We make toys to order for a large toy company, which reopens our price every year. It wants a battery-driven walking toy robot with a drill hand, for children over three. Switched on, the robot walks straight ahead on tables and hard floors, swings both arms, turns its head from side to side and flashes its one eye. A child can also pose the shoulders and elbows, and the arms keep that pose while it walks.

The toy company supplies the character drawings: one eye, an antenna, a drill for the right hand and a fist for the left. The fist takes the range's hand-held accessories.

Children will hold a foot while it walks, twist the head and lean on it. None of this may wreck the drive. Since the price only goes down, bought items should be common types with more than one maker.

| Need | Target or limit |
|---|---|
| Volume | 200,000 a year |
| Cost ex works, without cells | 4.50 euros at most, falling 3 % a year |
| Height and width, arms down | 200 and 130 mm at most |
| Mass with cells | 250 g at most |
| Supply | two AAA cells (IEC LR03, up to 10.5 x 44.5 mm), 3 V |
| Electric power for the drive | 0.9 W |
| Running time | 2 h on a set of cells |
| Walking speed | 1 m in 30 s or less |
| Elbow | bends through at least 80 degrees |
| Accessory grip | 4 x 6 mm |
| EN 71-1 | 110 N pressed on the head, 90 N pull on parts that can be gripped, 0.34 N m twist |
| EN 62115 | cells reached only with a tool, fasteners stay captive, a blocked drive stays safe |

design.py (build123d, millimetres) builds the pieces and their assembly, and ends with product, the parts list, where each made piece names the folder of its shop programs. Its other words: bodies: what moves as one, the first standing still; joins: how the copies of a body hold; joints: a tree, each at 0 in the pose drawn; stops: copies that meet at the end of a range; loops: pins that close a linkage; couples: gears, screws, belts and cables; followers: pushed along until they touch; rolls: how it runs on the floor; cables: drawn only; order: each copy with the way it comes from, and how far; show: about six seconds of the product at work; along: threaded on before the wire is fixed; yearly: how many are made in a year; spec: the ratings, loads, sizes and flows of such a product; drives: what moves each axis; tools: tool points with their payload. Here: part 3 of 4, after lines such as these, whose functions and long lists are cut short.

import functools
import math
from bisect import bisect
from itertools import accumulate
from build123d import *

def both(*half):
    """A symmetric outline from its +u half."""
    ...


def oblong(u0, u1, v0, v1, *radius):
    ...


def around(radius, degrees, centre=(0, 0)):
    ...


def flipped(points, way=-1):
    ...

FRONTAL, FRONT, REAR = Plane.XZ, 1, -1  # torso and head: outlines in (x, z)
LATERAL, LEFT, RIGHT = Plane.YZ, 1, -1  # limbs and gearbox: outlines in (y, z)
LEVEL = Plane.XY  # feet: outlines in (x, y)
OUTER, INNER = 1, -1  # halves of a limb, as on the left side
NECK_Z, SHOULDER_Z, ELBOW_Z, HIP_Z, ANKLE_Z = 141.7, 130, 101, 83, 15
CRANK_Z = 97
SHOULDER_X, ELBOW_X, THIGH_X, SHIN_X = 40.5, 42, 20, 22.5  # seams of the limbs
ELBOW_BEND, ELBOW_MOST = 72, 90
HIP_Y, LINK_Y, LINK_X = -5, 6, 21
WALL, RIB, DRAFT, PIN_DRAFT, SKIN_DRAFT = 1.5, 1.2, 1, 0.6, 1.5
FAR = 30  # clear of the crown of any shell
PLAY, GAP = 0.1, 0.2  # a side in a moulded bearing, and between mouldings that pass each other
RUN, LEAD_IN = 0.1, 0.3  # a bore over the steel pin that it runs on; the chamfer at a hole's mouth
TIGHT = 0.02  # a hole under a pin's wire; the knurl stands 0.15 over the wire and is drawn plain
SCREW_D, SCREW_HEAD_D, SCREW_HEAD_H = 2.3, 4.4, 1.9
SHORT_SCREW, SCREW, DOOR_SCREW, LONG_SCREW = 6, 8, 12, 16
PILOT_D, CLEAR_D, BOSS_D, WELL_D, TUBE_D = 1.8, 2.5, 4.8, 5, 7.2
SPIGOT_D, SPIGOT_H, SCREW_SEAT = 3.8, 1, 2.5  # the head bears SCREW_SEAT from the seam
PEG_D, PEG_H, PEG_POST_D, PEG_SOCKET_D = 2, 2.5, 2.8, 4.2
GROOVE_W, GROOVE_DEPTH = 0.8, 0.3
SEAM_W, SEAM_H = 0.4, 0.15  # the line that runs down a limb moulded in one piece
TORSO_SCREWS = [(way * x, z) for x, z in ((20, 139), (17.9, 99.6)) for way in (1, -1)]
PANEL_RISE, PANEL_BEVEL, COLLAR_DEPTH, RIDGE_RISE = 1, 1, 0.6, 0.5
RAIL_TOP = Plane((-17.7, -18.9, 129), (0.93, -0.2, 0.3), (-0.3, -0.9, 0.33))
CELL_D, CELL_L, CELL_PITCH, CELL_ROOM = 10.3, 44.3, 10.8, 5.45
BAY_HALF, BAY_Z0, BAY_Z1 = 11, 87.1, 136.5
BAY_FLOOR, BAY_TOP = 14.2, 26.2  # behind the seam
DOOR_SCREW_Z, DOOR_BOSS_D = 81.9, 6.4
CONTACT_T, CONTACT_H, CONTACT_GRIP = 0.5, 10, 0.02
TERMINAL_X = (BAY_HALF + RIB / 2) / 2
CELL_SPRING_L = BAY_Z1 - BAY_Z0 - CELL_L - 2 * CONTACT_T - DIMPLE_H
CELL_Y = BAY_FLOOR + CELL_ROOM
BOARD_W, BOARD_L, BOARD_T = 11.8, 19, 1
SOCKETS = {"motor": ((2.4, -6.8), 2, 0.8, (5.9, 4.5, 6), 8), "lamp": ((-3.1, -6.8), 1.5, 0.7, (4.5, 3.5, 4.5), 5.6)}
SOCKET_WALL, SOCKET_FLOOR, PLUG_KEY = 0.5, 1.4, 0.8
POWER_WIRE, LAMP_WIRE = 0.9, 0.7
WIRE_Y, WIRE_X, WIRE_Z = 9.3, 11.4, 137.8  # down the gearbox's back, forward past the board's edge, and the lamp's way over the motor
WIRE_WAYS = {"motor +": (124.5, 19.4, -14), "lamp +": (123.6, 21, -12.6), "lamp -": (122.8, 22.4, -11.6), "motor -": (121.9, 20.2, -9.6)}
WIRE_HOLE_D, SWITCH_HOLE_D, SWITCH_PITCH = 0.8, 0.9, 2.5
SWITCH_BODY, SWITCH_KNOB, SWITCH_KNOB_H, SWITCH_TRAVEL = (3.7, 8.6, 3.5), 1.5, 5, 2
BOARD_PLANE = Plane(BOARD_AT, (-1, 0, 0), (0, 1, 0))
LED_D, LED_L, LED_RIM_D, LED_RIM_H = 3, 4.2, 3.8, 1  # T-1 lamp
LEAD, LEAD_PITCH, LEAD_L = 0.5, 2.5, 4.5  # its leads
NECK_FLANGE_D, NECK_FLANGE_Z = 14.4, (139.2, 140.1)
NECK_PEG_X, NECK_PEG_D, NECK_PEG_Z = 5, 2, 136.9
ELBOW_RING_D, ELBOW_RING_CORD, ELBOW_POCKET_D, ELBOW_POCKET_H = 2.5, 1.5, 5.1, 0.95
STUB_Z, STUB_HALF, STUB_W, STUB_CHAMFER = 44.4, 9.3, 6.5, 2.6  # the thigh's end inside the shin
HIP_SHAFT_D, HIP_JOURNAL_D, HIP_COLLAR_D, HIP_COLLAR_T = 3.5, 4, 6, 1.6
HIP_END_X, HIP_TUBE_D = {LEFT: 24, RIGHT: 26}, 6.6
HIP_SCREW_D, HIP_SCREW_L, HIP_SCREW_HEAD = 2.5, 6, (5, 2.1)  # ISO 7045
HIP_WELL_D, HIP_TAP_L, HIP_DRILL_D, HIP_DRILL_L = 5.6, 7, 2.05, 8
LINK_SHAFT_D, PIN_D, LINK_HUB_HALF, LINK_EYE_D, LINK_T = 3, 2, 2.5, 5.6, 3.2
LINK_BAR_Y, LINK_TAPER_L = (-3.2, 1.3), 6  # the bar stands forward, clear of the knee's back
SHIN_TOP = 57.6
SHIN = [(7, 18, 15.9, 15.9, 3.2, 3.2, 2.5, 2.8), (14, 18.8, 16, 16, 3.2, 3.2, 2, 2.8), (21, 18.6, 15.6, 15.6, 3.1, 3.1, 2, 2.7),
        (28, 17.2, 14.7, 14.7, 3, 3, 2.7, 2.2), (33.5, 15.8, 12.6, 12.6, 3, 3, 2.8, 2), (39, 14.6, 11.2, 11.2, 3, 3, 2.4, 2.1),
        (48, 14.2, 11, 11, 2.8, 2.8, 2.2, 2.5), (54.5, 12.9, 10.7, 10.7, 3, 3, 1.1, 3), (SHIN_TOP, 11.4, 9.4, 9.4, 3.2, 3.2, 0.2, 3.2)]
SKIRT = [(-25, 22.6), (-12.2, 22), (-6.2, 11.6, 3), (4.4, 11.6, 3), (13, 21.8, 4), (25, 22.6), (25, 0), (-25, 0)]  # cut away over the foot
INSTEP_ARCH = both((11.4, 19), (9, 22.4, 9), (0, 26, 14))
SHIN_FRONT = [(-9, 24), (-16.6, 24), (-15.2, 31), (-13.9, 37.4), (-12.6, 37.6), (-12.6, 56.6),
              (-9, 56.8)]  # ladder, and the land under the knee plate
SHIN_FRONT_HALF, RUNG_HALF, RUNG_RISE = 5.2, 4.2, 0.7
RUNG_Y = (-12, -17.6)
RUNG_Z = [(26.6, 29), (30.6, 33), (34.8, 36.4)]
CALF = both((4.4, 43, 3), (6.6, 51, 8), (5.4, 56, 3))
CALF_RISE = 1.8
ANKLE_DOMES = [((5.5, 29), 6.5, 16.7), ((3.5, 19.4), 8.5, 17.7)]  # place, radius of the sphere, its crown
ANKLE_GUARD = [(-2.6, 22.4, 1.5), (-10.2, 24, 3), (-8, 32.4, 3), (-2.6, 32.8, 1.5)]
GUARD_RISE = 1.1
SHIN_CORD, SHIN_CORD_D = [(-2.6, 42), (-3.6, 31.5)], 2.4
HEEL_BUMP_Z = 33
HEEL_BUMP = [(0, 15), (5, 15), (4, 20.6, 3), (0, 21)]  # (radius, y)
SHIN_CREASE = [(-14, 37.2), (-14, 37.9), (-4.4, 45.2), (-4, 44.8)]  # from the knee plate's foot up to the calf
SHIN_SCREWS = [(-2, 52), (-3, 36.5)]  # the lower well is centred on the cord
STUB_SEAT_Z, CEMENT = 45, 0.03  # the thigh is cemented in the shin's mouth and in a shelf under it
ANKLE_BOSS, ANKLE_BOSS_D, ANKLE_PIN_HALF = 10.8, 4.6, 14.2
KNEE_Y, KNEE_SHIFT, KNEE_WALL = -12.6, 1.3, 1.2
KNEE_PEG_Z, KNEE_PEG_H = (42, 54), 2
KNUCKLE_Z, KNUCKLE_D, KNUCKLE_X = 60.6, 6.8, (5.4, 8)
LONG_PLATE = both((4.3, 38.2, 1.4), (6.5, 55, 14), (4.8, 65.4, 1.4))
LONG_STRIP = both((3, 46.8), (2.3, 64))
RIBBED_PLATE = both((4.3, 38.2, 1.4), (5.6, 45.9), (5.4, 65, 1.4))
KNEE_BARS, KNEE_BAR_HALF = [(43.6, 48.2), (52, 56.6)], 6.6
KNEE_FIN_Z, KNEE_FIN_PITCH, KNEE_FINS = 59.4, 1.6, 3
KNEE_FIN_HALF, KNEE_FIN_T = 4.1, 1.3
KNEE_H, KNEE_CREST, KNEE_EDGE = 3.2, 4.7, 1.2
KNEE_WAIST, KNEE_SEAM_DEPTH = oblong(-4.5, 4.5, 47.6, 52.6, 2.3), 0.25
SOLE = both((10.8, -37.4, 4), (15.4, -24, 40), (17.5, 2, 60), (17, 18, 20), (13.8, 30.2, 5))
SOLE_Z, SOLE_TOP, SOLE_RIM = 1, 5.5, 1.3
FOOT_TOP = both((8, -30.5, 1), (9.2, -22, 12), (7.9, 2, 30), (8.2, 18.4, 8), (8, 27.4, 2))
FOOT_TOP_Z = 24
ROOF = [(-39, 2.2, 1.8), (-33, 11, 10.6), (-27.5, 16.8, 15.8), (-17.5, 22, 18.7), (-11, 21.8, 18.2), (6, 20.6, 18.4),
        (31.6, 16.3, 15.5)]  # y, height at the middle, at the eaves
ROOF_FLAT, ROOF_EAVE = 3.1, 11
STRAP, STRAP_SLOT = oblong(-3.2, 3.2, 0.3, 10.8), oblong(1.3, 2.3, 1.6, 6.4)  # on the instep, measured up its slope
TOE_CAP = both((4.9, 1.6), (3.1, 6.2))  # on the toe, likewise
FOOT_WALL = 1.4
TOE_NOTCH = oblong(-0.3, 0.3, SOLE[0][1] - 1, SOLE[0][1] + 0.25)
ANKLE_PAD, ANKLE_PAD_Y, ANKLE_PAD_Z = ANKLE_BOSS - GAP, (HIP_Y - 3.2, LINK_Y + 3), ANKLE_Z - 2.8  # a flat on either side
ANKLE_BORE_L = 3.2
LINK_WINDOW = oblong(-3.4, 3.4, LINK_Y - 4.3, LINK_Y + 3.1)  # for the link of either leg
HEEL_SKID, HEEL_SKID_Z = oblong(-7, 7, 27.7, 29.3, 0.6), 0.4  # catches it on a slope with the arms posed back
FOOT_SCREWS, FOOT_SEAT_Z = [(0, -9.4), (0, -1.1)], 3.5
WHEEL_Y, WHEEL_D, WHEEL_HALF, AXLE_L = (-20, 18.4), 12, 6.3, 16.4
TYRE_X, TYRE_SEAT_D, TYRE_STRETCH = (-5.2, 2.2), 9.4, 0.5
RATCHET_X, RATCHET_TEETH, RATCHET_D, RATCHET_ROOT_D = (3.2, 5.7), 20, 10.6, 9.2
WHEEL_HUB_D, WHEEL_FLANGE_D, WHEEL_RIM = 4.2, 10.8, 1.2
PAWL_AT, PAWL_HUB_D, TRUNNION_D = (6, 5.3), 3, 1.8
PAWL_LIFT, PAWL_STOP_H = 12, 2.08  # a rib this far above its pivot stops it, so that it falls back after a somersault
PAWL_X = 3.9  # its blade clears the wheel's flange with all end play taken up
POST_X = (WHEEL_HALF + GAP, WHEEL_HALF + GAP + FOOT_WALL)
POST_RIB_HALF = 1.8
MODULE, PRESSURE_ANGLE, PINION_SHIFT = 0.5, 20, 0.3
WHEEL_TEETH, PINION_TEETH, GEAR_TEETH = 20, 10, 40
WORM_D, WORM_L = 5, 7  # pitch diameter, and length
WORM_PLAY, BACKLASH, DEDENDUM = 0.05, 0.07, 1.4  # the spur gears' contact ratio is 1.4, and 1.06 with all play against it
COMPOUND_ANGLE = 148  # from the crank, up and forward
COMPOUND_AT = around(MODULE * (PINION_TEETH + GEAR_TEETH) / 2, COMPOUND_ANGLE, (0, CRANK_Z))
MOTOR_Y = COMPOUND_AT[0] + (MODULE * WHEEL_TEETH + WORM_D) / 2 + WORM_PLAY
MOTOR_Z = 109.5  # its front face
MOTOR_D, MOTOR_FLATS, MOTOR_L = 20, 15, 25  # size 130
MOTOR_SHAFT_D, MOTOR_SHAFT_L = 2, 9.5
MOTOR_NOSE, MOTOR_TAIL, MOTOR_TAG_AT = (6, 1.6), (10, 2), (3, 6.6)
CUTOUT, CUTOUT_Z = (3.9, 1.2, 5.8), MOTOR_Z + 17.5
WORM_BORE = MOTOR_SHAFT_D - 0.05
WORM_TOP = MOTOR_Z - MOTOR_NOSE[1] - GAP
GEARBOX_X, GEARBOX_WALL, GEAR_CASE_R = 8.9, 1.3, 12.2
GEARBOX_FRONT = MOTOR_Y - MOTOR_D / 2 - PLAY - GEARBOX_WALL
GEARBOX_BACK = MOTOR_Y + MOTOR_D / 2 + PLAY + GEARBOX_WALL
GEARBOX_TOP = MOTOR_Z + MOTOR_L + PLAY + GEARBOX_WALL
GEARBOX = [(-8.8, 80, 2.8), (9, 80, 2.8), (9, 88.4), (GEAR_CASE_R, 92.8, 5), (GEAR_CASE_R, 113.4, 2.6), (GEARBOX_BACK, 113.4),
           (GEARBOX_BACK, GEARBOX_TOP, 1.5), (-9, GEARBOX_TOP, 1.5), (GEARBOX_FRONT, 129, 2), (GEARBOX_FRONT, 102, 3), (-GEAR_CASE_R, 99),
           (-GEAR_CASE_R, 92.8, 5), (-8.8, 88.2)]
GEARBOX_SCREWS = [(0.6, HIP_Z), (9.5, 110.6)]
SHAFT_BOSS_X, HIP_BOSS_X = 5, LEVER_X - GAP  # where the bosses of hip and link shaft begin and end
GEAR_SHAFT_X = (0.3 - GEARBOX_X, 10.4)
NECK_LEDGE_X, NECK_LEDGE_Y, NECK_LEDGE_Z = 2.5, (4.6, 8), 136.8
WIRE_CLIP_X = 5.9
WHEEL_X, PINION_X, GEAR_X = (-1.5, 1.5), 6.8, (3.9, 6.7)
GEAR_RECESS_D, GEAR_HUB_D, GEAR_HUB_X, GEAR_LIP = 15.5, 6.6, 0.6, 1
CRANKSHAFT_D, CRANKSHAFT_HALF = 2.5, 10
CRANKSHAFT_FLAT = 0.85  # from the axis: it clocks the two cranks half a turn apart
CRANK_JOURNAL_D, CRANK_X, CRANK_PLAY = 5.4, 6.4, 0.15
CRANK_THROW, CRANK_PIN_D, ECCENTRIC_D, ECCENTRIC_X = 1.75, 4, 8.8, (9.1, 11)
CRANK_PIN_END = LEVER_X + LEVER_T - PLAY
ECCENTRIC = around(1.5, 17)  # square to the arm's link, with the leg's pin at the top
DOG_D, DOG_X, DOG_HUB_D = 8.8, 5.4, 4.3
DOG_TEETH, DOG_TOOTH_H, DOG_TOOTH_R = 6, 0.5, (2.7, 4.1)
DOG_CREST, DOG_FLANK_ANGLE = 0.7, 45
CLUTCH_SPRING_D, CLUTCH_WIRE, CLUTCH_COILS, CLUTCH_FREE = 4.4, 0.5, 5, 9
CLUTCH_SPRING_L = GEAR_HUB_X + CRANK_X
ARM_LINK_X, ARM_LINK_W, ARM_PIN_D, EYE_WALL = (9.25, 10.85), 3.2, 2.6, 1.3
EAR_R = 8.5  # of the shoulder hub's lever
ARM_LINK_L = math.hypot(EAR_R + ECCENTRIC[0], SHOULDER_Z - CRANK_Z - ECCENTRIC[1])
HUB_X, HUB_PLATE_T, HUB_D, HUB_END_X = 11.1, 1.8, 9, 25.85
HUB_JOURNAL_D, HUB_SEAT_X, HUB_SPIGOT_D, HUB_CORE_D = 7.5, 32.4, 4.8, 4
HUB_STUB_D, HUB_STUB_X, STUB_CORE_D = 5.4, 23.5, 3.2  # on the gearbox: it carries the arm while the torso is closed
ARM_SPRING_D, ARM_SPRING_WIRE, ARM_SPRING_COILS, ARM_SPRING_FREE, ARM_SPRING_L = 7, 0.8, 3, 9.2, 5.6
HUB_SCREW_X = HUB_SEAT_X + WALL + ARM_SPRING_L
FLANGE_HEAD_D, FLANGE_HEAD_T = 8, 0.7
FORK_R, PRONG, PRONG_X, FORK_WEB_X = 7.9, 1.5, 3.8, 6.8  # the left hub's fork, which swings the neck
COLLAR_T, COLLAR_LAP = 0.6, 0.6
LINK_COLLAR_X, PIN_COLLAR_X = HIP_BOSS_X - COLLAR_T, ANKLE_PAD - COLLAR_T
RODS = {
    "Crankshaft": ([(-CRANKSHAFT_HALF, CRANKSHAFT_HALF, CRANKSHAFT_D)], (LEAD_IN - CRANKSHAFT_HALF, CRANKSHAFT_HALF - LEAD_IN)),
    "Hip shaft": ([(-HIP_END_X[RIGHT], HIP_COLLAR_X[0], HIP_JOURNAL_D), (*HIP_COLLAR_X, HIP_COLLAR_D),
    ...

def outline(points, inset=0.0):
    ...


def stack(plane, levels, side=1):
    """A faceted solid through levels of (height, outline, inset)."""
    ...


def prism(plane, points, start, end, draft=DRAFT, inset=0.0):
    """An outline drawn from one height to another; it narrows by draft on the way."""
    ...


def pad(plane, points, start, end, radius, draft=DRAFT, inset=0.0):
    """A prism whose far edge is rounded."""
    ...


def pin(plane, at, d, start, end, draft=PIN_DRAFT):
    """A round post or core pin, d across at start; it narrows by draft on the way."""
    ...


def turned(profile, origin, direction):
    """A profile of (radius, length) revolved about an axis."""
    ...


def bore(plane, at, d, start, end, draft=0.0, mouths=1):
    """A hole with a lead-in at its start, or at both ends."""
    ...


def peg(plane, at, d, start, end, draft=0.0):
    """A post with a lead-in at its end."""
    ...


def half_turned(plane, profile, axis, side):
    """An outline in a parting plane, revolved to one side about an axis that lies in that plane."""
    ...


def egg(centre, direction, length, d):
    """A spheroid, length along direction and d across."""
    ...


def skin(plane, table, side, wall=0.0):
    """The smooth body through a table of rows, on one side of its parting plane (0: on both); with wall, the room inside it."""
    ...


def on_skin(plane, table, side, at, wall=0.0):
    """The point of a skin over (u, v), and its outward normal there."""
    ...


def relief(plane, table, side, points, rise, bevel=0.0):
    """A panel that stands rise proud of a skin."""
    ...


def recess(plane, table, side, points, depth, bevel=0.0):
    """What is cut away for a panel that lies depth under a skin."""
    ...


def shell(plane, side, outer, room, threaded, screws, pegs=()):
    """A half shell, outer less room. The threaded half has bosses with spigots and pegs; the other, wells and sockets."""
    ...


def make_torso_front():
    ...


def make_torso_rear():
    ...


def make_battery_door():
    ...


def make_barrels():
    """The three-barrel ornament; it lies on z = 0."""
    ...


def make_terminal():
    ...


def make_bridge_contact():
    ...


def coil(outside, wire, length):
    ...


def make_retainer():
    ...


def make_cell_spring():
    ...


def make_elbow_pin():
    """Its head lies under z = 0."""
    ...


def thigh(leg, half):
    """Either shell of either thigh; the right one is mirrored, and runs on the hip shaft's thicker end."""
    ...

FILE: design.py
def make_right_thigh_outer():
    return thigh(RIGHT, OUTER)


def make_right_thigh_inner():
    return thigh(RIGHT, INNER)

def shin_openings():
    """The two seats for the thigh, the knee plate's peg holes, and the skirt's edge over the foot."""
    w, half, corner = STUB_W + CEMENT, STUB_HALF + CEMENT, STUB_CHAMFER + PLAY
    mouth = both((0, -half - PLAY / 2), (w - corner, -half), (w, corner - half), (w, half - corner), (w - corner, half),
                 (0, half + PLAY / 2))
    return [prism(LEVEL, mouth, SHIN_TOP - WALL - 0.35, SHIN_TOP + 1, 0), prism(LEVEL, mouth, STUB_Z, STUB_SEAT_Z + RIB + 0.6, 0),
            *(pin(FRONTAL, (0, z), PEG_D + PLAY, -KNEE_Y + 1, -KNEE_Y - KNEE_PEG_H - 1.4, 0) for z in KNEE_PEG_Z),
            prism(FRONTAL, INSTEP_ARCH, 8, FAR, 0)]


def skirt_cut(side):
    return prism(LATERAL, SKIRT, -side, side * FAR, PIN_DRAFT)


def dome(side, at, radius, crown, wall=0.0):
    return Solid.make_sphere(radius - wall, Plane((side * (crown - radius), *at), (-side, 0, 0), (0, 0, 1)))


def shin(side):
    with BuildPart() as outer:
        add(skin(LATERAL, SHIN, side))
        add(recess(LATERAL, SHIN, side, SHIN_CREASE, GROOVE_DEPTH), mode=Mode.SUBTRACT)
        # Ladder up the front, with its rungs
        add(stack(LATERAL, [(0, SHIN_FRONT, 0), (SHIN_FRONT_HALF - 0.6, SHIN_FRONT, 0.06), (SHIN_FRONT_HALF, SHIN_FRONT, 0.5)], side))
        for z0, z1 in RUNG_Z:
            rung = [(RUNG_Y[0], z0 - 1), (RUNG_Y[0], z1 + 1.4), (RUNG_Y[1], z1 - 1), (RUNG_Y[1], z0 + GAP)]
            add(prism(LATERAL, SHIN_FRONT, 0, side * RUNG_HALF, 2, -RUNG_RISE) & prism(LATERAL, rung, -side, side * FAR))
        # Calf, cord and guard, the two ankle domes and the bump over the heel
        add(relief(LATERAL, SHIN, side, CALF, CALF_RISE, 1.5 * PANEL_BEVEL))
        top, bottom = (on_skin(LATERAL, SHIN, side, at)[0] - Vector(side * 0.3, 0, 0) for at in SHIN_CORD)
        add(egg((top + bottom) / 2, top - bottom, (top - bottom).length + 5, SHIN_CORD_D + 1))
        add(relief(LATERAL, SHIN, side, ANKLE_GUARD, GUARD_RISE, PANEL_BEVEL))
        add([dome(side, *sizes) for sizes in ANKLE_DOMES])
        bump = [(y, HEEL_BUMP_Z + r, *corner) for r, y, *corner in HEEL_BUMP]
        add(half_turned(LATERAL, bump, Axis((0, 0, HEEL_BUMP_Z), (0, 1, 0)), side))
    with BuildPart() as room:
        add([skin(LATERAL, SHIN, side, WALL), dome(side, *ANKLE_DOMES[0], WALL + 2 * GAP)])
        add(pin(LATERAL, (HIP_Y, ANKLE_Z), ANKLE_BOSS_D, side * ANKLE_BOSS, side * FAR, -DRAFT), mode=Mode.SUBTRACT)
        add(prism(LATERAL, oblong(-FAR, FAR, STUB_SEAT_Z, STUB_SEAT_Z + RIB), 0, side * FAR / 2, -PIN_DRAFT), mode=Mode.SUBTRACT)
        if side == LEFT:
            add(pin(LATERAL, SHIN_SCREWS[0], TUBE_D, PLAY, FAR, -PIN_DRAFT) - pin(LATERAL, SHIN_SCREWS[0], BOSS_D - 1, 0, FAR, 0),
                mode=Mode.SUBTRACT)
    with BuildPart() as part:
        add(shell(LATERAL, side, outer.part, room.part, side == LEFT, SHIN_SCREWS))
        add(skirt_cut(side), mode=Mode.SUBTRACT)
        add(shin_openings(), mode=Mode.SUBTRACT)
        add(bore(LATERAL, (HIP_Y, ANKLE_Z), PIN_D + RUN, side * ANKLE_BOSS, side * (ANKLE_PIN_HALF + GAP)), mode=Mode.SUBTRACT)
    return part.part


def make_shin_left_half():
    return shin(LEFT)


def make_shin_right_half():
    return shin(RIGHT)


def knee_plate(leg, points, features):
    """A hollow plate with a seam down its middle and a knuckle each side. It stands on the shin's land; its pegs lie in the shin's seam."""
    x0, x1 = KNUCKLE_X
    with BuildPart() as plate:
        add([pad(FRONTAL, points, 0, KNEE_H, KNEE_EDGE), *features])
        seam = prism(FRONTAL, oblong(-SEAM_W / 2, SEAM_W / 2, 0, HIP_Z), KNEE_H - KNEE_EDGE / 2, KNEE_CREST + 1, -2 * DRAFT)
        add(seam - Pos(0, KNEE_SEAM_DEPTH, 0) * plate.part, mode=Mode.SUBTRACT)
        add([turned([(0, x0 - 1.2), (KNUCKLE_D / 2, x0 - 1), (KNUCKLE_D / 2, x1 - GAP, 0.8), (0, x1)], (0, 0, KNUCKLE_Z), (way, 0, 0))
             for way in (1, -1)])
        add(prism(FRONTAL, points, -KNUCKLE_D, KNEE_H - KNEE_WALL, PIN_DRAFT, KNEE_WALL), mode=Mode.SUBTRACT)
        add([peg(FRONTAL, (leg * KNEE_SHIFT, z), PEG_D + PLAY / 2, KNEE_H - KNEE_WALL, -KNEE_PEG_H, PIN_DRAFT) for z in KNEE_PEG_Z])
    return plate.part


def make_left_knee_plate():
    return knee_plate(LEFT, LONG_PLATE, [pad(FRONTAL, LONG_STRIP, KNEE_H - GAP, KNEE_CREST, 0.6, 8)])


def make_right_knee_plate():
    bars = [oblong(-KNEE_BAR_HALF, KNEE_BAR_HALF, z0, z1) for z0, z1 in KNEE_BARS]
    fins = [oblong(-KNEE_FIN_HALF, KNEE_FIN_HALF, z, z + KNEE_FIN_T) for z in (KNEE_FIN_Z + k * KNEE_FIN_PITCH for k in range(KNEE_FINS))]
    features = [pad(FRONTAL, bar, 0, KNEE_CREST, 1.6, 2) for bar in bars]
    features += [prism(FRONTAL, points, KNEE_H - GAP, KNEE_H + RIDGE_RISE, 20) for points in (*fins, KNEE_WAIST)]
    return knee_plate(RIGHT, RIBBED_PLATE, features)


def make_levelling_link():
    """From the ankle's level, z = 0, up to the hip's. As a strut it bears 60 N."""
    length, (front, back) = HIP_Z - ANKLE_Z, LINK_BAR_Y
    root = GAP - LINK_EYE_D / 2
    with BuildPart() as link:
        with BuildSketch(LATERAL):
            with Locations((0, 0), (0, length)):
                Circle(LINK_EYE_D / 2)
            Polygon((back, 0), (back, length), (root, length), (front, length - LINK_TAPER_L), (front, LINK_TAPER_L), (root, 0), align=None)
        extrude(amount=LINK_T / 2, both=True)
        add([pin(LATERAL, (0, length), LINK_SHAFT_D + 2, way * LINK_T / 2, way * LINK_HUB_HALF) for way in (1, -1)])
        add([bore(LATERAL, (0, 0), PIN_D + RUN, -LINK_T / 2, LINK_T / 2, mouths=2),
             bore(LATERAL, (0, length), LINK_SHAFT_D + RUN, -LINK_HUB_HALF, LINK_HUB_HALF, mouths=2)], mode=Mode.SUBTRACT)
    return link.part


# ======================================================================== Feet


def roof(drop=0.0):
    """All that lies under the foot's faceted top, lowered by drop."""
    sections = []
    for y, middle, eave in ROOF:
        edge = eave - (middle - eave) * (FAR - ROOF_EAVE) / (ROOF_EAVE - ROOF_FLAT)
        sections.append((-y, both((FAR, -FAR), (FAR, edge - drop), (ROOF_FLAT, middle - drop)), 0))
    return stack(FRONTAL, sections)


def facet(k):
    """The plane of the roof's middle strip behind its row k."""
    (y0, z0, _), (y1, z1, _) = ROOF[k:k + 2]
    return Plane((0, y0, z0), (1, 0, 0), (0, z0 - z1, y1 - y0))


def foot_body(wall=0.0):
    inset = SOLE_RIM + PLAY + wall
    return stack(LEVEL, [(SOLE_Z + WALL, SOLE, inset), (SOLE_TOP + GAP, SOLE, inset + PLAY),
                         (FOOT_TOP_Z, FOOT_TOP, wall * 1.1)]) & roof(wall * 1.6)


def post_outline(y):
    """A bearing post of the sole: open seats for the axle and for the pawl's trunnion."""
    axle, (py, pz), floor = WHEEL_D / 2, PAWL_AT, SOLE_Z + WALL - GAP
    return [(y - 3, floor), (y + py + 2.2, floor), (y + py + 2, axle + pz + TRUNNION_D / 2 + PLAY),
            (y + py - 2, axle + pz + TRUNNION_D / 2 + PLAY),
            (y + py - 2.2, axle + PIN_D / 2 + PLAY), (y - 2.8, axle + PIN_D / 2 + PLAY)]


def ankle_bores(way):
    """Both pins enter from +x, where their collars are sunk."""
    mouth, inside = (PIN_COLLAR_X if way == LEFT else -ANKLE_PAD), way * (ANKLE_PAD - ANKLE_BORE_L - GAP)
    cuts = [bore(LATERAL, (y, ANKLE_Z), PIN_D - TIGHT, mouth, inside) for y in (HIP_Y, LINK_Y)]
    if way == LEFT:
        cuts += [pin(LATERAL, (y, ANKLE_Z), PIN_D + 2 * COLLAR_LAP + GAP, mouth, ANKLE_PAD, 0) for y in (HIP_Y, LINK_Y)]
    return cuts


def make_foot():
    with BuildPart() as room:
        add(foot_body(FOOT_WALL))
        # Thick cheeks for the ankle's two pins
        cheek = oblong(ANKLE_PAD - ANKLE_BORE_L, FAR, ANKLE_PAD_Y[0] - RIB, ANKLE_PAD_Y[1] + RIB)
        add([prism(LEVEL, flipped(cheek, way), ANKLE_PAD_Z - FOOT_WALL, FAR, -PIN_DRAFT) for way in (1, -1)], mode=Mode.SUBTRACT)
        for at in FOOT_SCREWS:
            add(pin(LEVEL, at, BOSS_D, FOOT_SEAT_Z + WALL, FAR, -PIN_DRAFT), mode=Mode.SUBTRACT)
            add(pin(LEVEL, at, PILOT_D, FOOT_SEAT_Z + WALL, FOOT_SEAT_Z + SCREW + 5))
        # Ribs that close the seats of axles and pawls, and the stop over each pawl's tip
        for y in WHEEL_Y:
            for way in (1, -1):
                for dy, z in ((0, WHEEL_D / 2 + PIN_D / 2 + PLAY), (PAWL_AT[0], WHEEL_D / 2 + PAWL_AT[1] + TRUNNION_D / 2 + PLAY)):
                    rib = oblong(POST_X[0] + GAP, POST_X[1], y + dy - POST_RIB_HALF, y + dy + POST_RIB_HALF)
                    add(prism(LEVEL, flipped(rib, way), z, FAR, -PIN_DRAFT), mode=Mode.SUBTRACT)
            add(prism(LEVEL, oblong(PAWL_X - GAP, POST_X[1] - GAP, y + PLAY, y + PLAY + RIB), WHEEL_D / 2 + PAWL_AT[1] + PAWL_STOP_H, FAR,
                      -PIN_DRAFT), mode=Mode.SUBTRACT)
    with BuildPart() as foot:
        add(foot_body())
        # Strap with its two slots, toe cap, and the flats that the shin runs on
        add(prism(facet(2), STRAP, -RIDGE_RISE, RIDGE_RISE, 35, -0.3))
        add([prism(facet(2), flipped(STRAP_SLOT, way), RIDGE_RISE + PLAY, PLAY, 35, -PLAY) for way in (1, -1)], mode=Mode.SUBTRACT)
        add(prism(facet(1), TOE_CAP, PLAY, -RIDGE_RISE, 48, -0.4), mode=Mode.SUBTRACT)
        add([prism(LEVEL, flipped(oblong(ANKLE_PAD, FAR, *ANKLE_PAD_Y), way), ANKLE_PAD_Z, FAR, -PIN_DRAFT) for way in (1, -1)],
            mode=Mode.SUBTRACT)
        add(room.part, mode=Mode.SUBTRACT)
        add([*ankle_bores(LEFT), *ankle_bores(RIGHT)], mode=Mode.SUBTRACT)
        add(prism(LEVEL, LINK_WINDOW, ANKLE_Z, FAR, -DRAFT), mode=Mode.SUBTRACT)
    return foot.part


def wheel_window(y):
    return oblong(-WHEEL_HALF, WHEEL_HALF, y - WHEEL_D / 2 + 0.4, y + WHEEL_D / 2 - 0.4, 0.5)


def make_sole():
    floor, axle = SOLE_Z + WALL, WHEEL_D / 2
    with BuildPart() as sole:
        add(stack(LEVEL, [(SOLE_Z, SOLE, 0.8), (SOLE_Z + 0.8, SOLE, 0.1), (SOLE_TOP - 0.5, SOLE, 0), (SOLE_TOP, SOLE, 0.4)]))
        add(prism(LEVEL, HEEL_SKID, SOLE_Z, HEEL_SKID_Z, 10))
        add([prism(LEVEL, SOLE, floor, SOLE_TOP + 1, -DRAFT, SOLE_RIM), prism(LEVEL, TOE_NOTCH, SOLE_TOP, 0, -PIN_DRAFT)],
            mode=Mode.SUBTRACT)
        # Cradles that hold the link's eye in line while its pin is pressed in
        for x in (SHIN_X - LINK_X, LINK_X - SHIN_X):
            cradle = oblong(x - RIB / 2, x + RIB / 2, LINK_Y - LINK_EYE_D / 2, LINK_Y + LINK_EYE_D / 2)
            add(prism(LEVEL, cradle, ANKLE_Z - 2, floor, -PIN_DRAFT) - pin(LATERAL, (LINK_Y, ANKLE_Z), LINK_EYE_D + 2 * GAP, -FAR, FAR, 0))
        for y in WHEEL_Y:
            for way in (1, -1):
                add(prism(LATERAL, post_outline(y), 0, way * FAR, 0)
                    & prism(LEVEL, flipped(oblong(*POST_X, -FAR, FAR), way), SOLE_Z, FAR, PIN_DRAFT))
            for at, d in (((y, axle), PIN_D), ((y + PAWL_AT[0], axle + PAWL_AT[1]), TRUNNION_D)):
                r = d / 2 + PLAY
                seat = [(at[0] + u, at[1] + v, *corner) for u, v, *corner in [(-r, -r, r - 0.01), (r, -r, r - 0.01), (r, 3), (-r, 3)]]
                add(prism(LATERAL, seat, -POST_X[1] - 1, POST_X[1] + 1, 0), mode=Mode.SUBTRACT)
            add(prism(LEVEL, wheel_window(y), 0, floor + 1, 0), mode=Mode.SUBTRACT)
        for at in FOOT_SCREWS:
            add(pin(LEVEL, at, TUBE_D, floor, FOOT_SEAT_Z + WALL))
            add([pin(LEVEL, at, WELL_D, FOOT_SEAT_Z, 0, -PIN_DRAFT), pin(LEVEL, at, CLEAR_D, 0, FAR, 0)], mode=Mode.SUBTRACT)
    return sole.part


def make_wheel():
    """Along x: tyre seat and ratchet on a cored hub. The teeth's steep faces look rearward at the top."""
    pitch = 360 / RATCHET_TEETH
    teeth = [around(d / 2, 90 + k * pitch) for k in range(RATCHET_TEETH) for d in (RATCHET_ROOT_D, RATCHET_D)]
    with BuildPart() as wheel:
        with BuildSketch(LATERAL.offset(RATCHET_X[0])):
            Polygon(*teeth, align=None)
        extrude(amount=RATCHET_X[1] - RATCHET_X[0])
        add([pin(LATERAL, (0, 0), WHEEL_FLANGE_D, TYRE_X[1], RATCHET_X[0], 0), pin(LATERAL, (0, 0), TYRE_SEAT_D, TYRE_X[1], TYRE_X[0])])
        add(pin(LATERAL, (0, 0), TYRE_SEAT_D - 2 * WHEEL_RIM, TYRE_X[0], RATCHET_X[0] + 1), mode=Mode.SUBTRACT)
        add(pin(LATERAL, (0, 0), WHEEL_HUB_D, RATCHET_X[0] + 1, -WHEEL_HALF))
        add(bore(LATERAL, (0, 0), PIN_D - TIGHT, -WHEEL_HALF, RATCHET_X[1], mouths=2), mode=Mode.SUBTRACT)
    return wheel.part


def make_tyre():
    x0, x1 = TYRE_X
    seat, tread = (TYRE_SEAT_D - TYRE_STRETCH) / 2, WHEEL_D / 2
    with BuildPart() as tyre:
        with BuildSketch():
            add(Face(outline([(x0, seat), (x1, seat), (x1, tread, 0.6), (x0, tread, 0.6)])))
        revolve(axis=Axis.X)
    return tyre.part


def make_pawl():
    """About its pivot, along x; its tip lies in a gap at the top of the ratchet."""
    y, z = -PAWL_AT[0], RATCHET_ROOT_D / 2 - PAWL_AT[1]
    blade = [(y + 0.06, z + 0.03), (y + 2.2, z + 0.75), (0, -0.6), (0, PAWL_HUB_D / 2 - PLAY), (y + 0.06, z + 1.6, 0.4)]
    with BuildPart() as pawl:
        with BuildSketch(LATERAL.offset(PAWL_X)):
            add(Face(outline(blade)))
            Circle(PAWL_HUB_D / 2)
        extrude(amount=WHEEL_HALF - PAWL_X)
        add(pin(LATERAL, (0, 0), PAWL_HUB_D, PAWL_X, -WHEEL_HALF))
        add([peg(LATERAL, (0, 0), TRUNNION_D, 0, way * AXLE_L / 2) for way in (1, -1)])
    return pawl.part


# ======================================================================== Drive


def gear_face(teeth, shift=0.0):
    """Involute teeth, the first one on +x."""
    pressure = math.radians(PRESSURE_ANGLE)
    pitch = MODULE * teeth / 2
    base, root, tip = pitch * math.cos(pressure), pitch + MODULE * (shift - DEDENDUM), pitch + MODULE * (shift + 1 - 0.1 * (shift > 0))

    def flank(r):
        roll = math.acos(min(base / r, 1))
        thick = MODULE * (math.pi / 2 + 2 * shift * math.tan(pressure)) - BACKLASH
        return math.degrees(thick / (2 * pitch) + math.tan(pressure) - pressure - math.tan(roll) + roll)

    start, edges = max(base, root), []
    radii = (start, (start + tip) / 2, tip)
    for k in range(teeth):
        middle = 360 * k / teeth
        rising, falling = ([around(r, middle + way * flank(r)) for r in radii] for way in (-1, 1))
        feet = [around(root, middle - flank(start)), around(root, middle + flank(start)), around(root, middle + 360 / teeth - flank(start))]
        edges += [Edge.make_three_point_arc(*rising), Edge.make_line(rising[2], falling[2]), Edge.make_three_point_arc(*falling),
                  Edge.make_line(*feet[1:])]
        if start > root:
            edges += [Edge.make_line(feet[0], rising[0]), Edge.make_line(falling[0], feet[1])]
    return Face(Wire(edges))


def worm_bore():
    return bore(LEVEL, (0, 0), WORM_BORE, WORM_L, 0)


def make_worm():
    """Right-handed, one start, its thread thinned like the gears' teeth; from z = 0 up."""
    lead, tip, root = math.pi * MODULE, WORM_D / 2 + MODULE, WORM_D / 2 - 1.25 * MODULE
    half = [(r, lead / 4 + BACKLASH / 2 + (r - WORM_D / 2) * math.tan(math.radians(PRESSURE_ANGLE))) for r in (root, tip + 0.1)]
    section = Plane.XZ * Face(outline([*half, *((r, -w) for r, w in reversed(half))]))
    groove = Solid.sweep(section, Edge.make_helix(lead, lead, WORM_D / 2), is_frenet=True)
    with BuildPart() as worm:
        Cylinder(tip, WORM_L, align=(Align.CENTER, Align.CENTER, Align.MIN), rotation=(0, 0, 45))
        for k in range(-1, math.ceil(WORM_L / lead) + 1):
            add(Pos(0, 0, k * lead) * groove, mode=Mode.SUBTRACT)
        add(worm_bore(), mode=Mode.SUBTRACT)
    return worm.part


def make_compound_gear():
    with BuildPart() as gear:
        with BuildSketch(LATERAL.offset(WHEEL_X[0])):
            add(gear_face(WHEEL_TEETH))
        extrude(amount=WHEEL_X[1] - WHEEL_X[0])
        with BuildSketch(LATERAL.offset(WHEEL_X[1])):
            add(gear_face(PINION_TEETH, PINION_SHIFT))
        extrude(amount=PINION_X - WHEEL_X[1])
        add(bore(LATERAL, (0, 0), PIN_D + RUN, WHEEL_X[0], PINION_X), mode=Mode.SUBTRACT)
    return gear.part


def dog_teeth(grow=0.0):
    """The clutch's ridges, on the dog's face toward -x; their flanks cam out under overload."""
    half, top = (DOG_TOOTH_H + PLAY) / math.tan(math.radians(DOG_FLANK_ANGLE)) + DOG_CREST / 2 + 2 * grow, DOG_X - DOG_TOOTH_H - grow
    section = [(DOG_X + PLAY, -half), (top, -DOG_CREST / 2 - grow), (top, DOG_CREST / 2 + grow), (DOG_X + PLAY, half)]
    ridge = prism(FRONTAL, section, DOG_TOOTH_R[0] - 4 * grow, DOG_TOOTH_R[1] + 4 * grow, 0)
    return [ridge.rotate(Axis.X, 360 * k / DOG_TEETH) for k in range(DOG_TEETH)]


def make_output_gear():
    """It turns and slides on the dog's hub; the spring bears on the lip at the end of its own."""
    with BuildPart() as gear:
        with BuildSketch(LATERAL.offset(GEAR_X[0])):
            add(gear_face(GEAR_TEETH, -PINION_SHIFT))
        extrude(amount=GEAR_X[1] - GEAR_X[0])
        add(pin(LATERAL, (0, 0), GEAR_HUB_D, GEAR_X[0], GEAR_HUB_X))
        add(pin(LATERAL, (0, 0), GEAR_RECESS_D, GEAR_X[1], DOG_X, 5), mode=Mode.SUBTRACT)
        add(pin(LATERAL, (0, 0), DOG_HUB_D + 2 * PLAY, DOG_X, GEAR_HUB_X + GEAR_LIP), mode=Mode.SUBTRACT)
        add(pin(LATERAL, (0, 0), CRANKSHAFT_D + 2 * GAP, DOG_X, GEAR_HUB_X, 0), mode=Mode.SUBTRACT)
        add(dog_teeth(0.03), mode=Mode.SUBTRACT)
    return gear.part


def flatted_bore(start, end):
    """A press fit on the crankshaft, with a lead-in at its start."""
    step, far = math.copysign(LEAD_IN, end - start), CRANKSHAFT_D
    flat = [(start, CRANKSHAFT_FLAT + LEAD_IN), (start + step, CRANKSHAFT_FLAT), (end + step, CRANKSHAFT_FLAT), (end + step, far),
            (start, far)]
    return bore(LATERAL, (0, 0), CRANKSHAFT_D - TIGHT, start, end) - prism(LEVEL, flat, -far, far, 0)


def make_clutch_dog():
    """Pressed on the crankshaft until its back meets the left crank."""
    end = GEAR_HUB_X + GEAR_LIP + LEAD_IN
    with BuildPart() as dog:
        add([pin(LATERAL, (0, 0), DOG_D, CRANK_X, DOG_X), pin(LATERAL, (0, 0), DOG_HUB_D, DOG_X, end)])
        add(dog_teeth())
        add(flatted_bore(CRANK_X, end), mode=Mode.SUBTRACT)
    return dog.part


def make_clutch_spring():
    return coil(CLUTCH_SPRING_D, CLUTCH_WIRE, CLUTCH_SPRING_L)


def make_arm_spring():
    return coil(ARM_SPRING_D, ARM_SPRING_WIRE, ARM_SPRING_L)


def make_crank():
    """Journal, eccentric for the arm's link, and the pin for the leg's lever."""
    x0, x1 = ECCENTRIC_X
    with BuildPart() as crank:
        add([pin(LATERAL, (0, 0), CRANK_JOURNAL_D, x0, CRANK_X, 0), pin(LATERAL, ECCENTRIC, ECCENTRIC_D, x0, x1, 0),
             pin(LATERAL, (0, CRANK_THROW), CRANK_PIN_D, x1, CRANK_PIN_END, 0)])
        chamfer(crank.edges().group_by(Axis.X)[-1] + crank.edges().group_by(Axis.X)[0], 0.25)
        add(flatted_bore(CRANK_X, CRANKSHAFT_HALF), mode=Mode.SUBTRACT)
    return crank.part


def make_arm_link():
    """From the eccentric's eye, at the origin, up to the hub's pin."""
    with BuildPart() as link:
        with BuildSketch(LATERAL):
            Rectangle(ARM_LINK_W, ARM_LINK_L, align=(Align.CENTER, Align.MIN))
            for z, d in ((0, ECCENTRIC_D), (ARM_LINK_L, ARM_PIN_D)):
                with Locations((0, z)):
                    Circle(d / 2 + PLAY + EYE_WALL)
                    Circle(d / 2 + PLAY, mode=Mode.SUBTRACT)
        extrude(amount=(ARM_LINK_X[1] - ARM_LINK_X[0]) / 2, both=True)
    return link.part


def right_ear_angle():
    """The right hub's lever points rearward, this far above level, so that both sides take the same link."""
    rise = SHOULDER_Z - CRANK_Z + ECCENTRIC[1]
    reach = math.hypot(ECCENTRIC[0], rise)
    return math.degrees(math.acos((reach**2 + EAR_R**2 - ARM_LINK_L**2) / (2 * reach * EAR_R)) - math.atan2(rise, ECCENTRIC[0]))


def shoulder_hub(fork):
    """Along +x, with its lever toward -y. It runs on the gearbox's stub and in the torso's wall."""
    plate, pilot_end = HUB_X + HUB_PLATE_T, HUB_SCREW_X - SCREW - 0.6
    slot = NECK_PEG_D / 2 + PLAY
    with BuildPart() as hub:
        with BuildSketch(LATERAL.offset(HUB_X)):
            Circle(HUB_D / 2 + GAP)
            SlotCenterPoint((-EAR_R / 2, 0), (-EAR_R, 0), ARM_PIN_D + 2 * EYE_WALL)
            if fork:
                Rectangle(2 * (slot + PRONG + PLAY), FORK_R + PRONG / 2 + PLAY, align=(Align.CENTER, Align.MIN))
        extrude(amount=HUB_PLATE_T)
        add([peg(LATERAL, (0, 0), HUB_D + 0.3, plate, HUB_END_X, PIN_DRAFT),
             peg(LATERAL, (0, 0), HUB_JOURNAL_D + PLAY, HUB_END_X, HUB_SEAT_X, PIN_DRAFT),
             pin(LATERAL, (0, 0), HUB_SPIGOT_D, HUB_SEAT_X, HUB_SCREW_X)])
        add(peg(LATERAL, (-EAR_R, 0), ARM_PIN_D, HUB_X, ARM_LINK_X[0] - PLAY))
        if fork:
            web = oblong(-slot - PRONG, slot + PRONG, FORK_R - PRONG / 2, FORK_R + PRONG / 2, PRONG / 2 - PLAY)
            add(prism(LATERAL, web, HUB_X, FORK_WEB_X, PIN_DRAFT, -0.08))
            add([pin(LATERAL, (way * (slot + PRONG / 2), FORK_R), PRONG, FORK_WEB_X, PRONG_X) for way in (1, -1)])
        add(bore(LATERAL, (0, 0), HUB_STUB_D + GAP, HUB_X, HUB_END_X - WALL, PIN_DRAFT), mode=Mode.SUBTRACT)
        add(pin(LATERAL, (0, 0), HUB_CORE_D, HUB_END_X - WALL, pilot_end - RIB), mode=Mode.SUBTRACT)
        add(pin(LATERAL, (0, 0), PILOT_D + PLAY / 2, HUB_SCREW_X, pilot_end), mode=Mode.SUBTRACT)
    return hub.part


def make_left_hub():
    return shoulder_hub(True)


def make_right_hub():
    return shoulder_hub(False)


def gearbox_openings(side):
    """Where the motor's end, its cutout and the worm wheel pass the rim."""
    (y, z), wheel, pinion = COMPOUND_AT, MODULE * (WHEEL_TEETH / 2 + 1), MODULE * (PINION_TEETH / 2 + 2.4)
    windows = [(oblong(-FAR / 2, MOTOR_Y - 3, MOTOR_Z + MOTOR_L - 7, GEARBOX_TOP + 1), GEARBOX_X - GEARBOX_WALL),
               (oblong(-FAR / 2, FAR / 2, MOTOR_Z + MOTOR_L - 1, GEARBOX_TOP + 1), MOTOR_TAIL[0] / 2 + PLAY),
               (oblong(y - wheel - 1, y + 2, z - wheel - 0.5, z + wheel - PLAY), WHEEL_X[1] + 0.6)]
    if side == LEFT:
        windows.append((oblong(y - wheel, y, z - pinion, z + pinion), PINION_X + GAP))
    else:
        windows.append((oblong(MOTOR_Y, FAR / 2, WIRE_WAYS["motor -"][0], GEARBOX_TOP + 1),
                        MOTOR_TAG_AT[0] + CUTOUT[0] / 2 + 2 * GAP))
    return [prism(LATERAL, points, -side, side * depth) for points, depth in windows]


def neck_ledge(side, way):
    """A block that stands on the side wall and over the motor's end, and its nose with a seat for the neck's flange."""
    (seat, rim), inner = NECK_FLANGE_Z, side * (GEARBOX_X - GEARBOX_WALL)
    block, nose = (flipped(oblong(*NECK_LEDGE_Y, z, rim - GAP), way) for z in (GEARBOX_TOP - GEARBOX_WALL, NECK_LEDGE_Z))
    with BuildPart() as ledge:
        add([prism(LATERAL, block, inner, side * x, PIN_DRAFT) for x in (GEARBOX_X, MOTOR_TAIL[0] / 2 + PLAY)])
        add(prism(LATERAL, nose, inner, side * NECK_LEDGE_X, PIN_DRAFT))
        add(pin(LEVEL, (0, 0), NECK_FLANGE_D + 2 * GAP, seat - GAP, rim, -20), mode=Mode.SUBTRACT)
    return ledge.part


def wire_clip():
    """A hook on the gearbox's back, for the four wires that go to the plugs."""
    back, inside, (low, *_, high) = GEARBOX_BACK - 0.5, WIRE_Y + POWER_WIRE / 2 + PLAY, sorted(z for z, *_ in WIRE_WAYS.values())
    floor, top = low - POWER_WIRE / 2 - PLAY, high + POWER_WIRE / 2 + PLAY
    return [(back, floor - RIB), (inside + 1, floor - RIB, 0.8), (inside + 1, top + RIB), (inside, top + RIB), (inside - 0.6, top + 0.3),
            (inside, top), (inside, floor), (back, floor)]


def gearbox(side):
    out, inner = side * GEARBOX_X, side * (GEARBOX_X - GEARBOX_WALL)
    with BuildPart() as half:
        add(prism(LATERAL, GEARBOX, 0, out, PIN_DRAFT))
        add(prism(LATERAL, GEARBOX, 0, inner, PIN_DRAFT, GEARBOX_WALL), mode=Mode.SUBTRACT)
        # Shelf under the motor, with a seat for its nose
        add(prism(LATERAL, oblong(MOTOR_Y - 4, GEARBOX_BACK, MOTOR_Z - RIB, MOTOR_Z), inner, 0, PIN_DRAFT))
        add([pin(LATERAL, at, BOSS_D, 0, inner, -PIN_DRAFT) for at in GEARBOX_SCREWS])
        add(gearbox_openings(side), mode=Mode.SUBTRACT)
        add(pin(LEVEL, (0, MOTOR_Y), MOTOR_NOSE[0] + PLAY, MOTOR_Z - 2, MOTOR_Z + 1, 0), mode=Mode.SUBTRACT)
        # Seats of hip and link shaft, in one boss with the screw between them
        add(prism(LATERAL, oblong(HIP_Y - 3, LINK_Y + 2.5, HIP_Z - 2.5, HIP_Z + 3, 2), side * SHAFT_BOSS_X, inner, -PIN_DRAFT))
        for y, d, end in ((HIP_Y, HIP_SHAFT_D, HIP_BOSS_X), (LINK_Y, LINK_SHAFT_D, LINK_COLLAR_X)):
            add(peg(LATERAL, (y, HIP_Z), d + 2 * RIB - GAP, out, side * end, PIN_DRAFT))
            add([bore(LATERAL, (y, HIP_Z), d - TIGHT, side * SHAFT_BOSS_X, side * end, mouths=2),
                 pin(LATERAL, (y, HIP_Z), d + 2 * LEAD_IN + PLAY, 0, side * SHAFT_BOSS_X)], mode=Mode.SUBTRACT)
        # The gear shaft is pressed to the floor of the left half's bore, and the right half slips over it
        gear_end = PINION_X + GAP if side == LEFT else WHEEL_X[0] - GAP
        add(pin(LATERAL, COMPOUND_AT, PIN_D + 2 * RIB, gear_end, inner, -PIN_DRAFT))
        add(prism(LATERAL, oblong(GEARBOX_FRONT + 1, COMPOUND_AT[0] - 1.6, COMPOUND_AT[1] - 1, COMPOUND_AT[1] + 1), inner,
                  gear_end if side == LEFT else gear_end - 1))
        if side == LEFT:
            add(pin(LATERAL, COMPOUND_AT, PIN_D + 2 * RIB, out, GEAR_SHAFT_X[1] + RIB))
            add(bore(LATERAL, COMPOUND_AT, PIN_D - TIGHT, gear_end, GEAR_SHAFT_X[1]), mode=Mode.SUBTRACT)
            add(prism(LATERAL, wire_clip(), WIRE_CLIP_X, GEARBOX_X, 0))
        else:
            add(bore(LATERAL, COMPOUND_AT, PIN_D + PLAY / 2, gear_end, out), mode=Mode.SUBTRACT)
        # The crank's bearing, and the ledges for the neck's flange
        add(pin(LATERAL, (0, CRANK_Z), CRANK_JOURNAL_D + 2 * GEARBOX_WALL, side * (CRANK_X + GAP), inner, 0))
        add(bore(LATERAL, (0, CRANK_Z), CRANK_JOURNAL_D + CRANK_PLAY, out, side * (CRANK_X + GAP), mouths=2), mode=Mode.SUBTRACT)
        add([neck_ledge(side, way) for way in (1, -1)])
        # Stub for the shoulder hub
        add([pin(LATERAL, (0, SHOULDER_Z), HUB_STUB_D + 2, out, side * (HUB_X - PLAY)),
             peg(LATERAL, (0, SHOULDER_Z), HUB_STUB_D, side * (HUB_X - PLAY), side * HUB_STUB_X, PIN_DRAFT)])
        add(pin(LATERAL, (0, SHOULDER_Z), STUB_CORE_D, inner, side * (HUB_STUB_X - RIB)), mode=Mode.SUBTRACT)
        for at in GEARBOX_SCREWS:
            add(bore(LATERAL, at, CLEAR_D + GAP, out, 0, PIN_DRAFT) if side == LEFT
                else bore(LATERAL, at, PILOT_D + PLAY / 2, 0, inner, PIN_DRAFT), mode=Mode.SUBTRACT)
    return half.part


def make_gearbox_left():
    return gearbox(LEFT)


def make_gearbox_right():
    return gearbox(RIGHT)

def rod_profile(name):
    """(radius, x) from one end of the axis round to the other."""
    first, *middle, last = [(d / 2, x) for x0, x1, d in RODS[name][0] for x in (x0, x1)]
    (r0, x0), (r1, x1) = first, last
    return [(0, x0), (r0 - LEAD_IN, x0), (r0, x0 + LEAD_IN), *middle, (r1, x1 - LEAD_IN), (r1 - LEAD_IN, x1), (0, x1)]


def rod(name, cuts=()):
    with BuildPart() as part:
        with BuildSketch():
            Polygon(*((x, r) for r, x in rod_profile(name)), align=None)
        revolve(axis=Axis.X)
        for cut in cuts:
            add(cut, mode=Mode.SUBTRACT)
    return part.part


def make_hip_shaft():
    thread, drill = HIP_SCREW_D / 2, HIP_DRILL_D / 2
    hole = [(0, 0), (thread, 0), (thread, HIP_TAP_L), (drill, HIP_TAP_L), (drill, HIP_DRILL_L), (0, HIP_DRILL_L + 0.6 * drill)]
    return rod("Hip shaft", [turned(hole, (HIP_END_X[LEFT], 0, 0), (-1, 0, 0))])


def make_link_shaft():
    return rod("Link shaft")


def make_gear_shaft():
    return rod("Gear shaft")


def make_ankle_pin():
    return rod("Ankle pin")


def make_link_pin():
    return rod("Link pin")


def make_axle():
    return rod("Axle")


def make_crankshaft():
    return rod("Crankshaft", [prism(LATERAL, oblong(CRANKSHAFT_FLAT, CRANKSHAFT_D, -CRANKSHAFT_D, CRANKSHAFT_D), -FAR, FAR, 0)])


# ======================================================================== Bought parts


def tapping_screw(length, head):
    r = SCREW_D / 2
    with BuildPart() as screw:
        with BuildSketch(Plane.XZ):
            Polygon((0, -length), (0.25, -length), (r, 0.8 * SCREW_D - length), (r, 0), *head, align=None)
        revolve(axis=Axis.Z)
        with BuildSketch(Plane.XY.offset(head[-1][1])):
            Rectangle(SCREW_D, 0.5)
            Rectangle(0.5, SCREW_D)
        extrude(amount=-0.9, mode=Mode.SUBTRACT)
    return screw.part


def make_screw(length=SCREW):
    r = SCREW_HEAD_D / 2
    return tapping_screw(length, [(r, 0), (r, 1.1), (r - 0.75, SCREW_HEAD_H), (0, SCREW_HEAD_H)])


def make_hip_screw():
    r, (head, high) = HIP_SCREW_D / 2, HIP_SCREW_HEAD
    with BuildPart() as screw:
        with BuildSketch(Plane.XZ):
            Polygon((0, -HIP_SCREW_L), (r - LEAD_IN, -HIP_SCREW_L), (r, LEAD_IN - HIP_SCREW_L), (r, 0), (head / 2, 0), (head / 2, 0.95),
                    (1.45, high), (0, high), align=None)
        revolve(axis=Axis.Z)
        with BuildSketch(Plane.XY.offset(high)):
            Rectangle(HIP_SCREW_D, 0.5)
            Rectangle(0.5, HIP_SCREW_D)
        extrude(amount=-1, mode=Mode.SUBTRACT)
    return screw.part


def make_flange_screw():
    r = SCREW_HEAD_D / 2
    return tapping_screw(SCREW, [(FLANGE_HEAD_D / 2, 0), (FLANGE_HEAD_D / 2, FLANGE_HEAD_T), (r, FLANGE_HEAD_T), (r, 1.5),
                                 (r - 0.75, 2.2), (0, 2.2)])


def make_o_ring(inside, cord):
    with BuildPart() as ring:
        Torus((inside + cord) / 2, cord / 2)
    return ring.part


def make_cell():
    r = CELL_D / 2
    with BuildPart() as cell:
        with BuildSketch(Plane.XZ):
            Polygon((0, 0), (r - 0.4, 0), (r, 0.5), (r, CELL_L - 1.7), (r - 0.4, CELL_L - 1.2), (1.85, CELL_L - 1.2), (1.85, CELL_L),
                    (0, CELL_L), align=None)
        revolve(axis=Axis.Z)
    return cell.part


def make_motor_can():
    """It stands on its front face, z = 0, with the flats toward x and two solder tags on the end cap."""
    with BuildPart() as can:
        with BuildSketch():
            Circle(MOTOR_D / 2)
            Rectangle(MOTOR_FLATS, MOTOR_D, mode=Mode.INTERSECT)
        extrude(amount=MOTOR_L)
        add([pin(LEVEL, (0, 0), MOTOR_NOSE[0], 0, -MOTOR_NOSE[1], 0),
             pin(LEVEL, (0, 0), MOTOR_TAIL[0], MOTOR_L, MOTOR_L + MOTOR_TAIL[1], 0)])
        with Locations(*[(way * MOTOR_TAG_AT[0], MOTOR_TAG_AT[1], MOTOR_L + 1) for way in (1, -1)]):
            Box(1.6, 0.3, 2)
        add(pin(LEVEL, (0, 0), MOTOR_SHAFT_D + 0.04, -FAR, MOTOR_L, 0), mode=Mode.SUBTRACT)
    return can.part


def make_motor_shaft():
    with BuildPart() as shaft:
        add(pin(LEVEL, (0, 0), MOTOR_SHAFT_D, -MOTOR_SHAFT_L, MOTOR_L - PLAY, 0))
    return shaft.part


def make_cutout():
    """It stands on z = 0, with its flat side toward the motor's axis."""
    with BuildPart() as cutout:
        Box(*CUTOUT, align=(Align.CENTER, Align.CENTER, Align.MIN))
    return cutout.part


def make_lamp():
    with BuildPart() as lamp:
        add(turned([(0, 0), (LED_RIM_D / 2, 0), (LED_RIM_D / 2, LED_RIM_H), (LED_D / 2, LED_RIM_H), (LED_D / 2, LED_RIM_H + LED_L, 1.4),
                    (0, LED_RIM_H + LED_L)], (0, 0, 0), (0, 0, 1)))
        with GridLocations(LEAD_PITCH, 0, 2, 1):
            Box(LEAD, LEAD, LEAD_L, align=(Align.CENTER, Align.CENTER, Align.MAX))
    return lamp.part


def make_switch_body():
    """It stands on the board, z = 0; its knob slides along y."""
    with BuildPart() as body:
        Box(*SWITCH_BODY, align=(Align.CENTER, Align.CENTER, Align.MIN))
        with GridLocations(0, SWITCH_PITCH, 1, 3):
            Cylinder(SWITCH_HOLE_D / 2 - 0.05, BOARD_T + 1, align=(Align.CENTER, Align.CENTER, Align.MAX))
        with Locations((0, 0, SWITCH_BODY[2])):
            Box(SWITCH_KNOB + PLAY, SWITCH_KNOB + SWITCH_TRAVEL, 5, mode=Mode.SUBTRACT)
    return body.part


def make_switch_knob():
    with BuildPart() as knob:
        with Locations((0, 0, SWITCH_BODY[2] - 2.5)):
            Box(SWITCH_KNOB, SWITCH_KNOB, SWITCH_KNOB_H + 2.5, align=(Align.CENTER, Align.CENTER, Align.MIN))
    return knob.part


def plug_section(name):
    """The key on one side lets it in one way only."""
    half, depth = (size / 2 - SOCKET_WALL for size in SOCKETS[name][3][:2])
    return both((half, -depth), (half, depth - PLUG_KEY), (PLUG_KEY, depth - PLUG_KEY), (PLUG_KEY, depth))


def make_socket(name):
    """It stands on the board, z = 0."""
    _, pitch, hole, size, _ = SOCKETS[name]
    with BuildPart() as socket:
        Box(*size, align=(Align.CENTER, Align.CENTER, Align.MIN))
        with GridLocations(pitch, 0, 2, 1):
            Cylinder(hole / 2 - 0.05, BOARD_T + 1, align=(Align.CENTER, Align.CENTER, Align.MAX))
        add(stack(LEVEL, [(SOCKET_FLOOR, plug_section(name), 0), (size[2] - LEAD_IN, plug_section(name), 0),
                          (size[2], plug_section(name), -LEAD_IN)]), mode=Mode.SUBTRACT)
    return socket.part


def make_plug(name):
    """As it sits in its socket, with a rim to grip."""
    *_, (width, depth, _), top = SOCKETS[name]
    with BuildPart() as plug:
        add(prism(LEVEL, plug_section(name), SOCKET_FLOOR, top, 0, -TIGHT / 2))
        with Locations((0, 0, top)):
            Box(width - PLAY, depth - 2 * SOCKET_WALL + GAP, 0.6, align=(Align.CENTER, Align.CENTER, Align.MAX))
    return plug.part


# ======================================================================== Places


def seated(plane, at, side, height=SCREW_SEAT):
    """A screw that goes in from that side of a parting plane."""
    return Location(Plane(plane.from_local_coords((*at, side * height)), plane.x_dir, plane.z_dir * side))


def along_x(x, y, z, way=1):
    return Pos(x, y, z) * Rot(0, way * 90, 0)


SIDES = {LEFT: "left", RIGHT: "right"}
shoulder_at = {s: Pos(s * SHOULDER_X, 0, SHOULDER_Z) for s in SIDES}
forearm_at = {s: Pos(s * ELBOW_X, 0, ELBOW_Z) * Rot(90 - ELBOW_BEND, 0, 0) for s in SIDES}
thigh_at = {s: Pos(s * THIGH_X, 0, 0) for s in SIDES}
shin_at = {s: Pos(s * SHIN_X, 0, 0) for s in SIDES}
WHEELS = [(s, y, f"{SIDES[s]} {end}") for s in SIDES for y, end in zip(WHEEL_Y, ("front", "rear"))]
wheel_at = [Pos(s * SHIN_X, y, WHEEL_D / 2) for s, y, _ in WHEELS]
crank_at, motor_at = Pos(0, 0, CRANK_Z), Pos(0, MOTOR_Y, MOTOR_Z)
EAR_AT = {LEFT: (-EAR_R, SHOULDER_Z), RIGHT: around(EAR_R, right_ear_angle(), (0, SHOULDER_Z))}
ARM_LINK_MIDDLE = sum(ARM_LINK_X) / 2
ECCENTRIC_AT = {s: (ECCENTRIC[0], CRANK_Z + s * ECCENTRIC[1]) for s in SIDES}
arm_link_at = {s: Pos(s * ARM_LINK_MIDDLE, y, z) * Rot(math.degrees(math.atan2(y - EAR_AT[s][0], EAR_AT[s][1] - z)), 0, 0)
               for s, (y, z) in ECCENTRIC_AT.items()}
# The compound gear and the worm stand so that their teeth lie in the gaps
GEAR_STEP, WHEEL_STEP = 360 / GEAR_TEETH, 360 / WHEEL_TEETH
COMPOUND_TURN = COMPOUND_ANGLE - 180 + GEAR_TEETH / PINION_TEETH * (COMPOUND_ANGLE % GEAR_STEP - GEAR_STEP / 2)
WORM_TURN = 270 - 360 * ((COMPOUND_AT[1] - WORM_TOP + WORM_L) / (math.pi * MODULE) + COMPOUND_TURN / WHEEL_STEP)
socket_at = {name: Location(BOARD_PLANE) * Pos(*at, 0) * Rot(0, 180, 0) for name, (at, *_) in SOCKETS.items()}
SWITCH_OFF = -SWITCH_TRAVEL / 2

if __name__ == "__main__":
    screw, short_screw, long_screw, flange_screw = make_screw(), make_screw(SHORT_SCREW), make_screw(LONG_SCREW), make_flange_screw()
    shin_left, shin_right = make_shin_left_half(), make_shin_right_half()
    foot, sole, wheel, tyre, axle, pawl = make_foot(), make_sole(), make_wheel(), make_tyre(), make_axle(), make_pawl()
    levelling_link = make_levelling_link()
    ankle_pin = make_ankle_pin()
    link_pin, crank, arm_link = make_link_pin(), make_crank(), make_arm_link()
    elbow_pin, elbow_ring, arm_spring = make_elbow_pin(), make_o_ring(ELBOW_RING_D, ELBOW_RING_CORD), make_arm_spring()
    terminal, cell, cell_spring = make_terminal(), make_cell(), make_cell_spring()
    board_at = Location(BOARD_PLANE)
    assembly = Compound(children=[
        Pos() * make_torso_front(),  # Torso front-1
        Pos() * make_torso_rear(),  # Torso rear-1
        Location(RAIL_TOP) * make_barrels(),  # Barrel ornament-1
        *[seated(FRONTAL, at, REAR) * screw for at in TORSO_SCREWS],  # Torso screw
        Pos() * make_battery_door(),  # Battery door-1
        seated(FRONTAL, (0, DOOR_SCREW_Z), REAR, BAY_TOP + WALL) * make_screw(DOOR_SCREW),  # Door screw-1
        seated(FRONTAL, (0, DOOR_SCREW_Z), FRONT, -BAY_TOP) * make_retainer(),  # Retaining washer-1
        *[Pos(s * TERMINAL_X, BAY_FLOOR, BAY_Z1) * Rot(0, 180, 0) * terminal for s in SIDES],  # Terminal
        Pos(0, BAY_FLOOR, BAY_Z0) * make_bridge_contact(),  # Bridge contact-1
        Pos(CELL_PITCH / 2, CELL_Y, BAY_Z0 + CONTACT_T) * cell_spring,  # Cell spring-1
        Pos(-TERMINAL_X, CELL_Y, BAY_Z1 - CONTACT_T - CELL_SPRING_L) * cell_spring,  # Cell spring-2
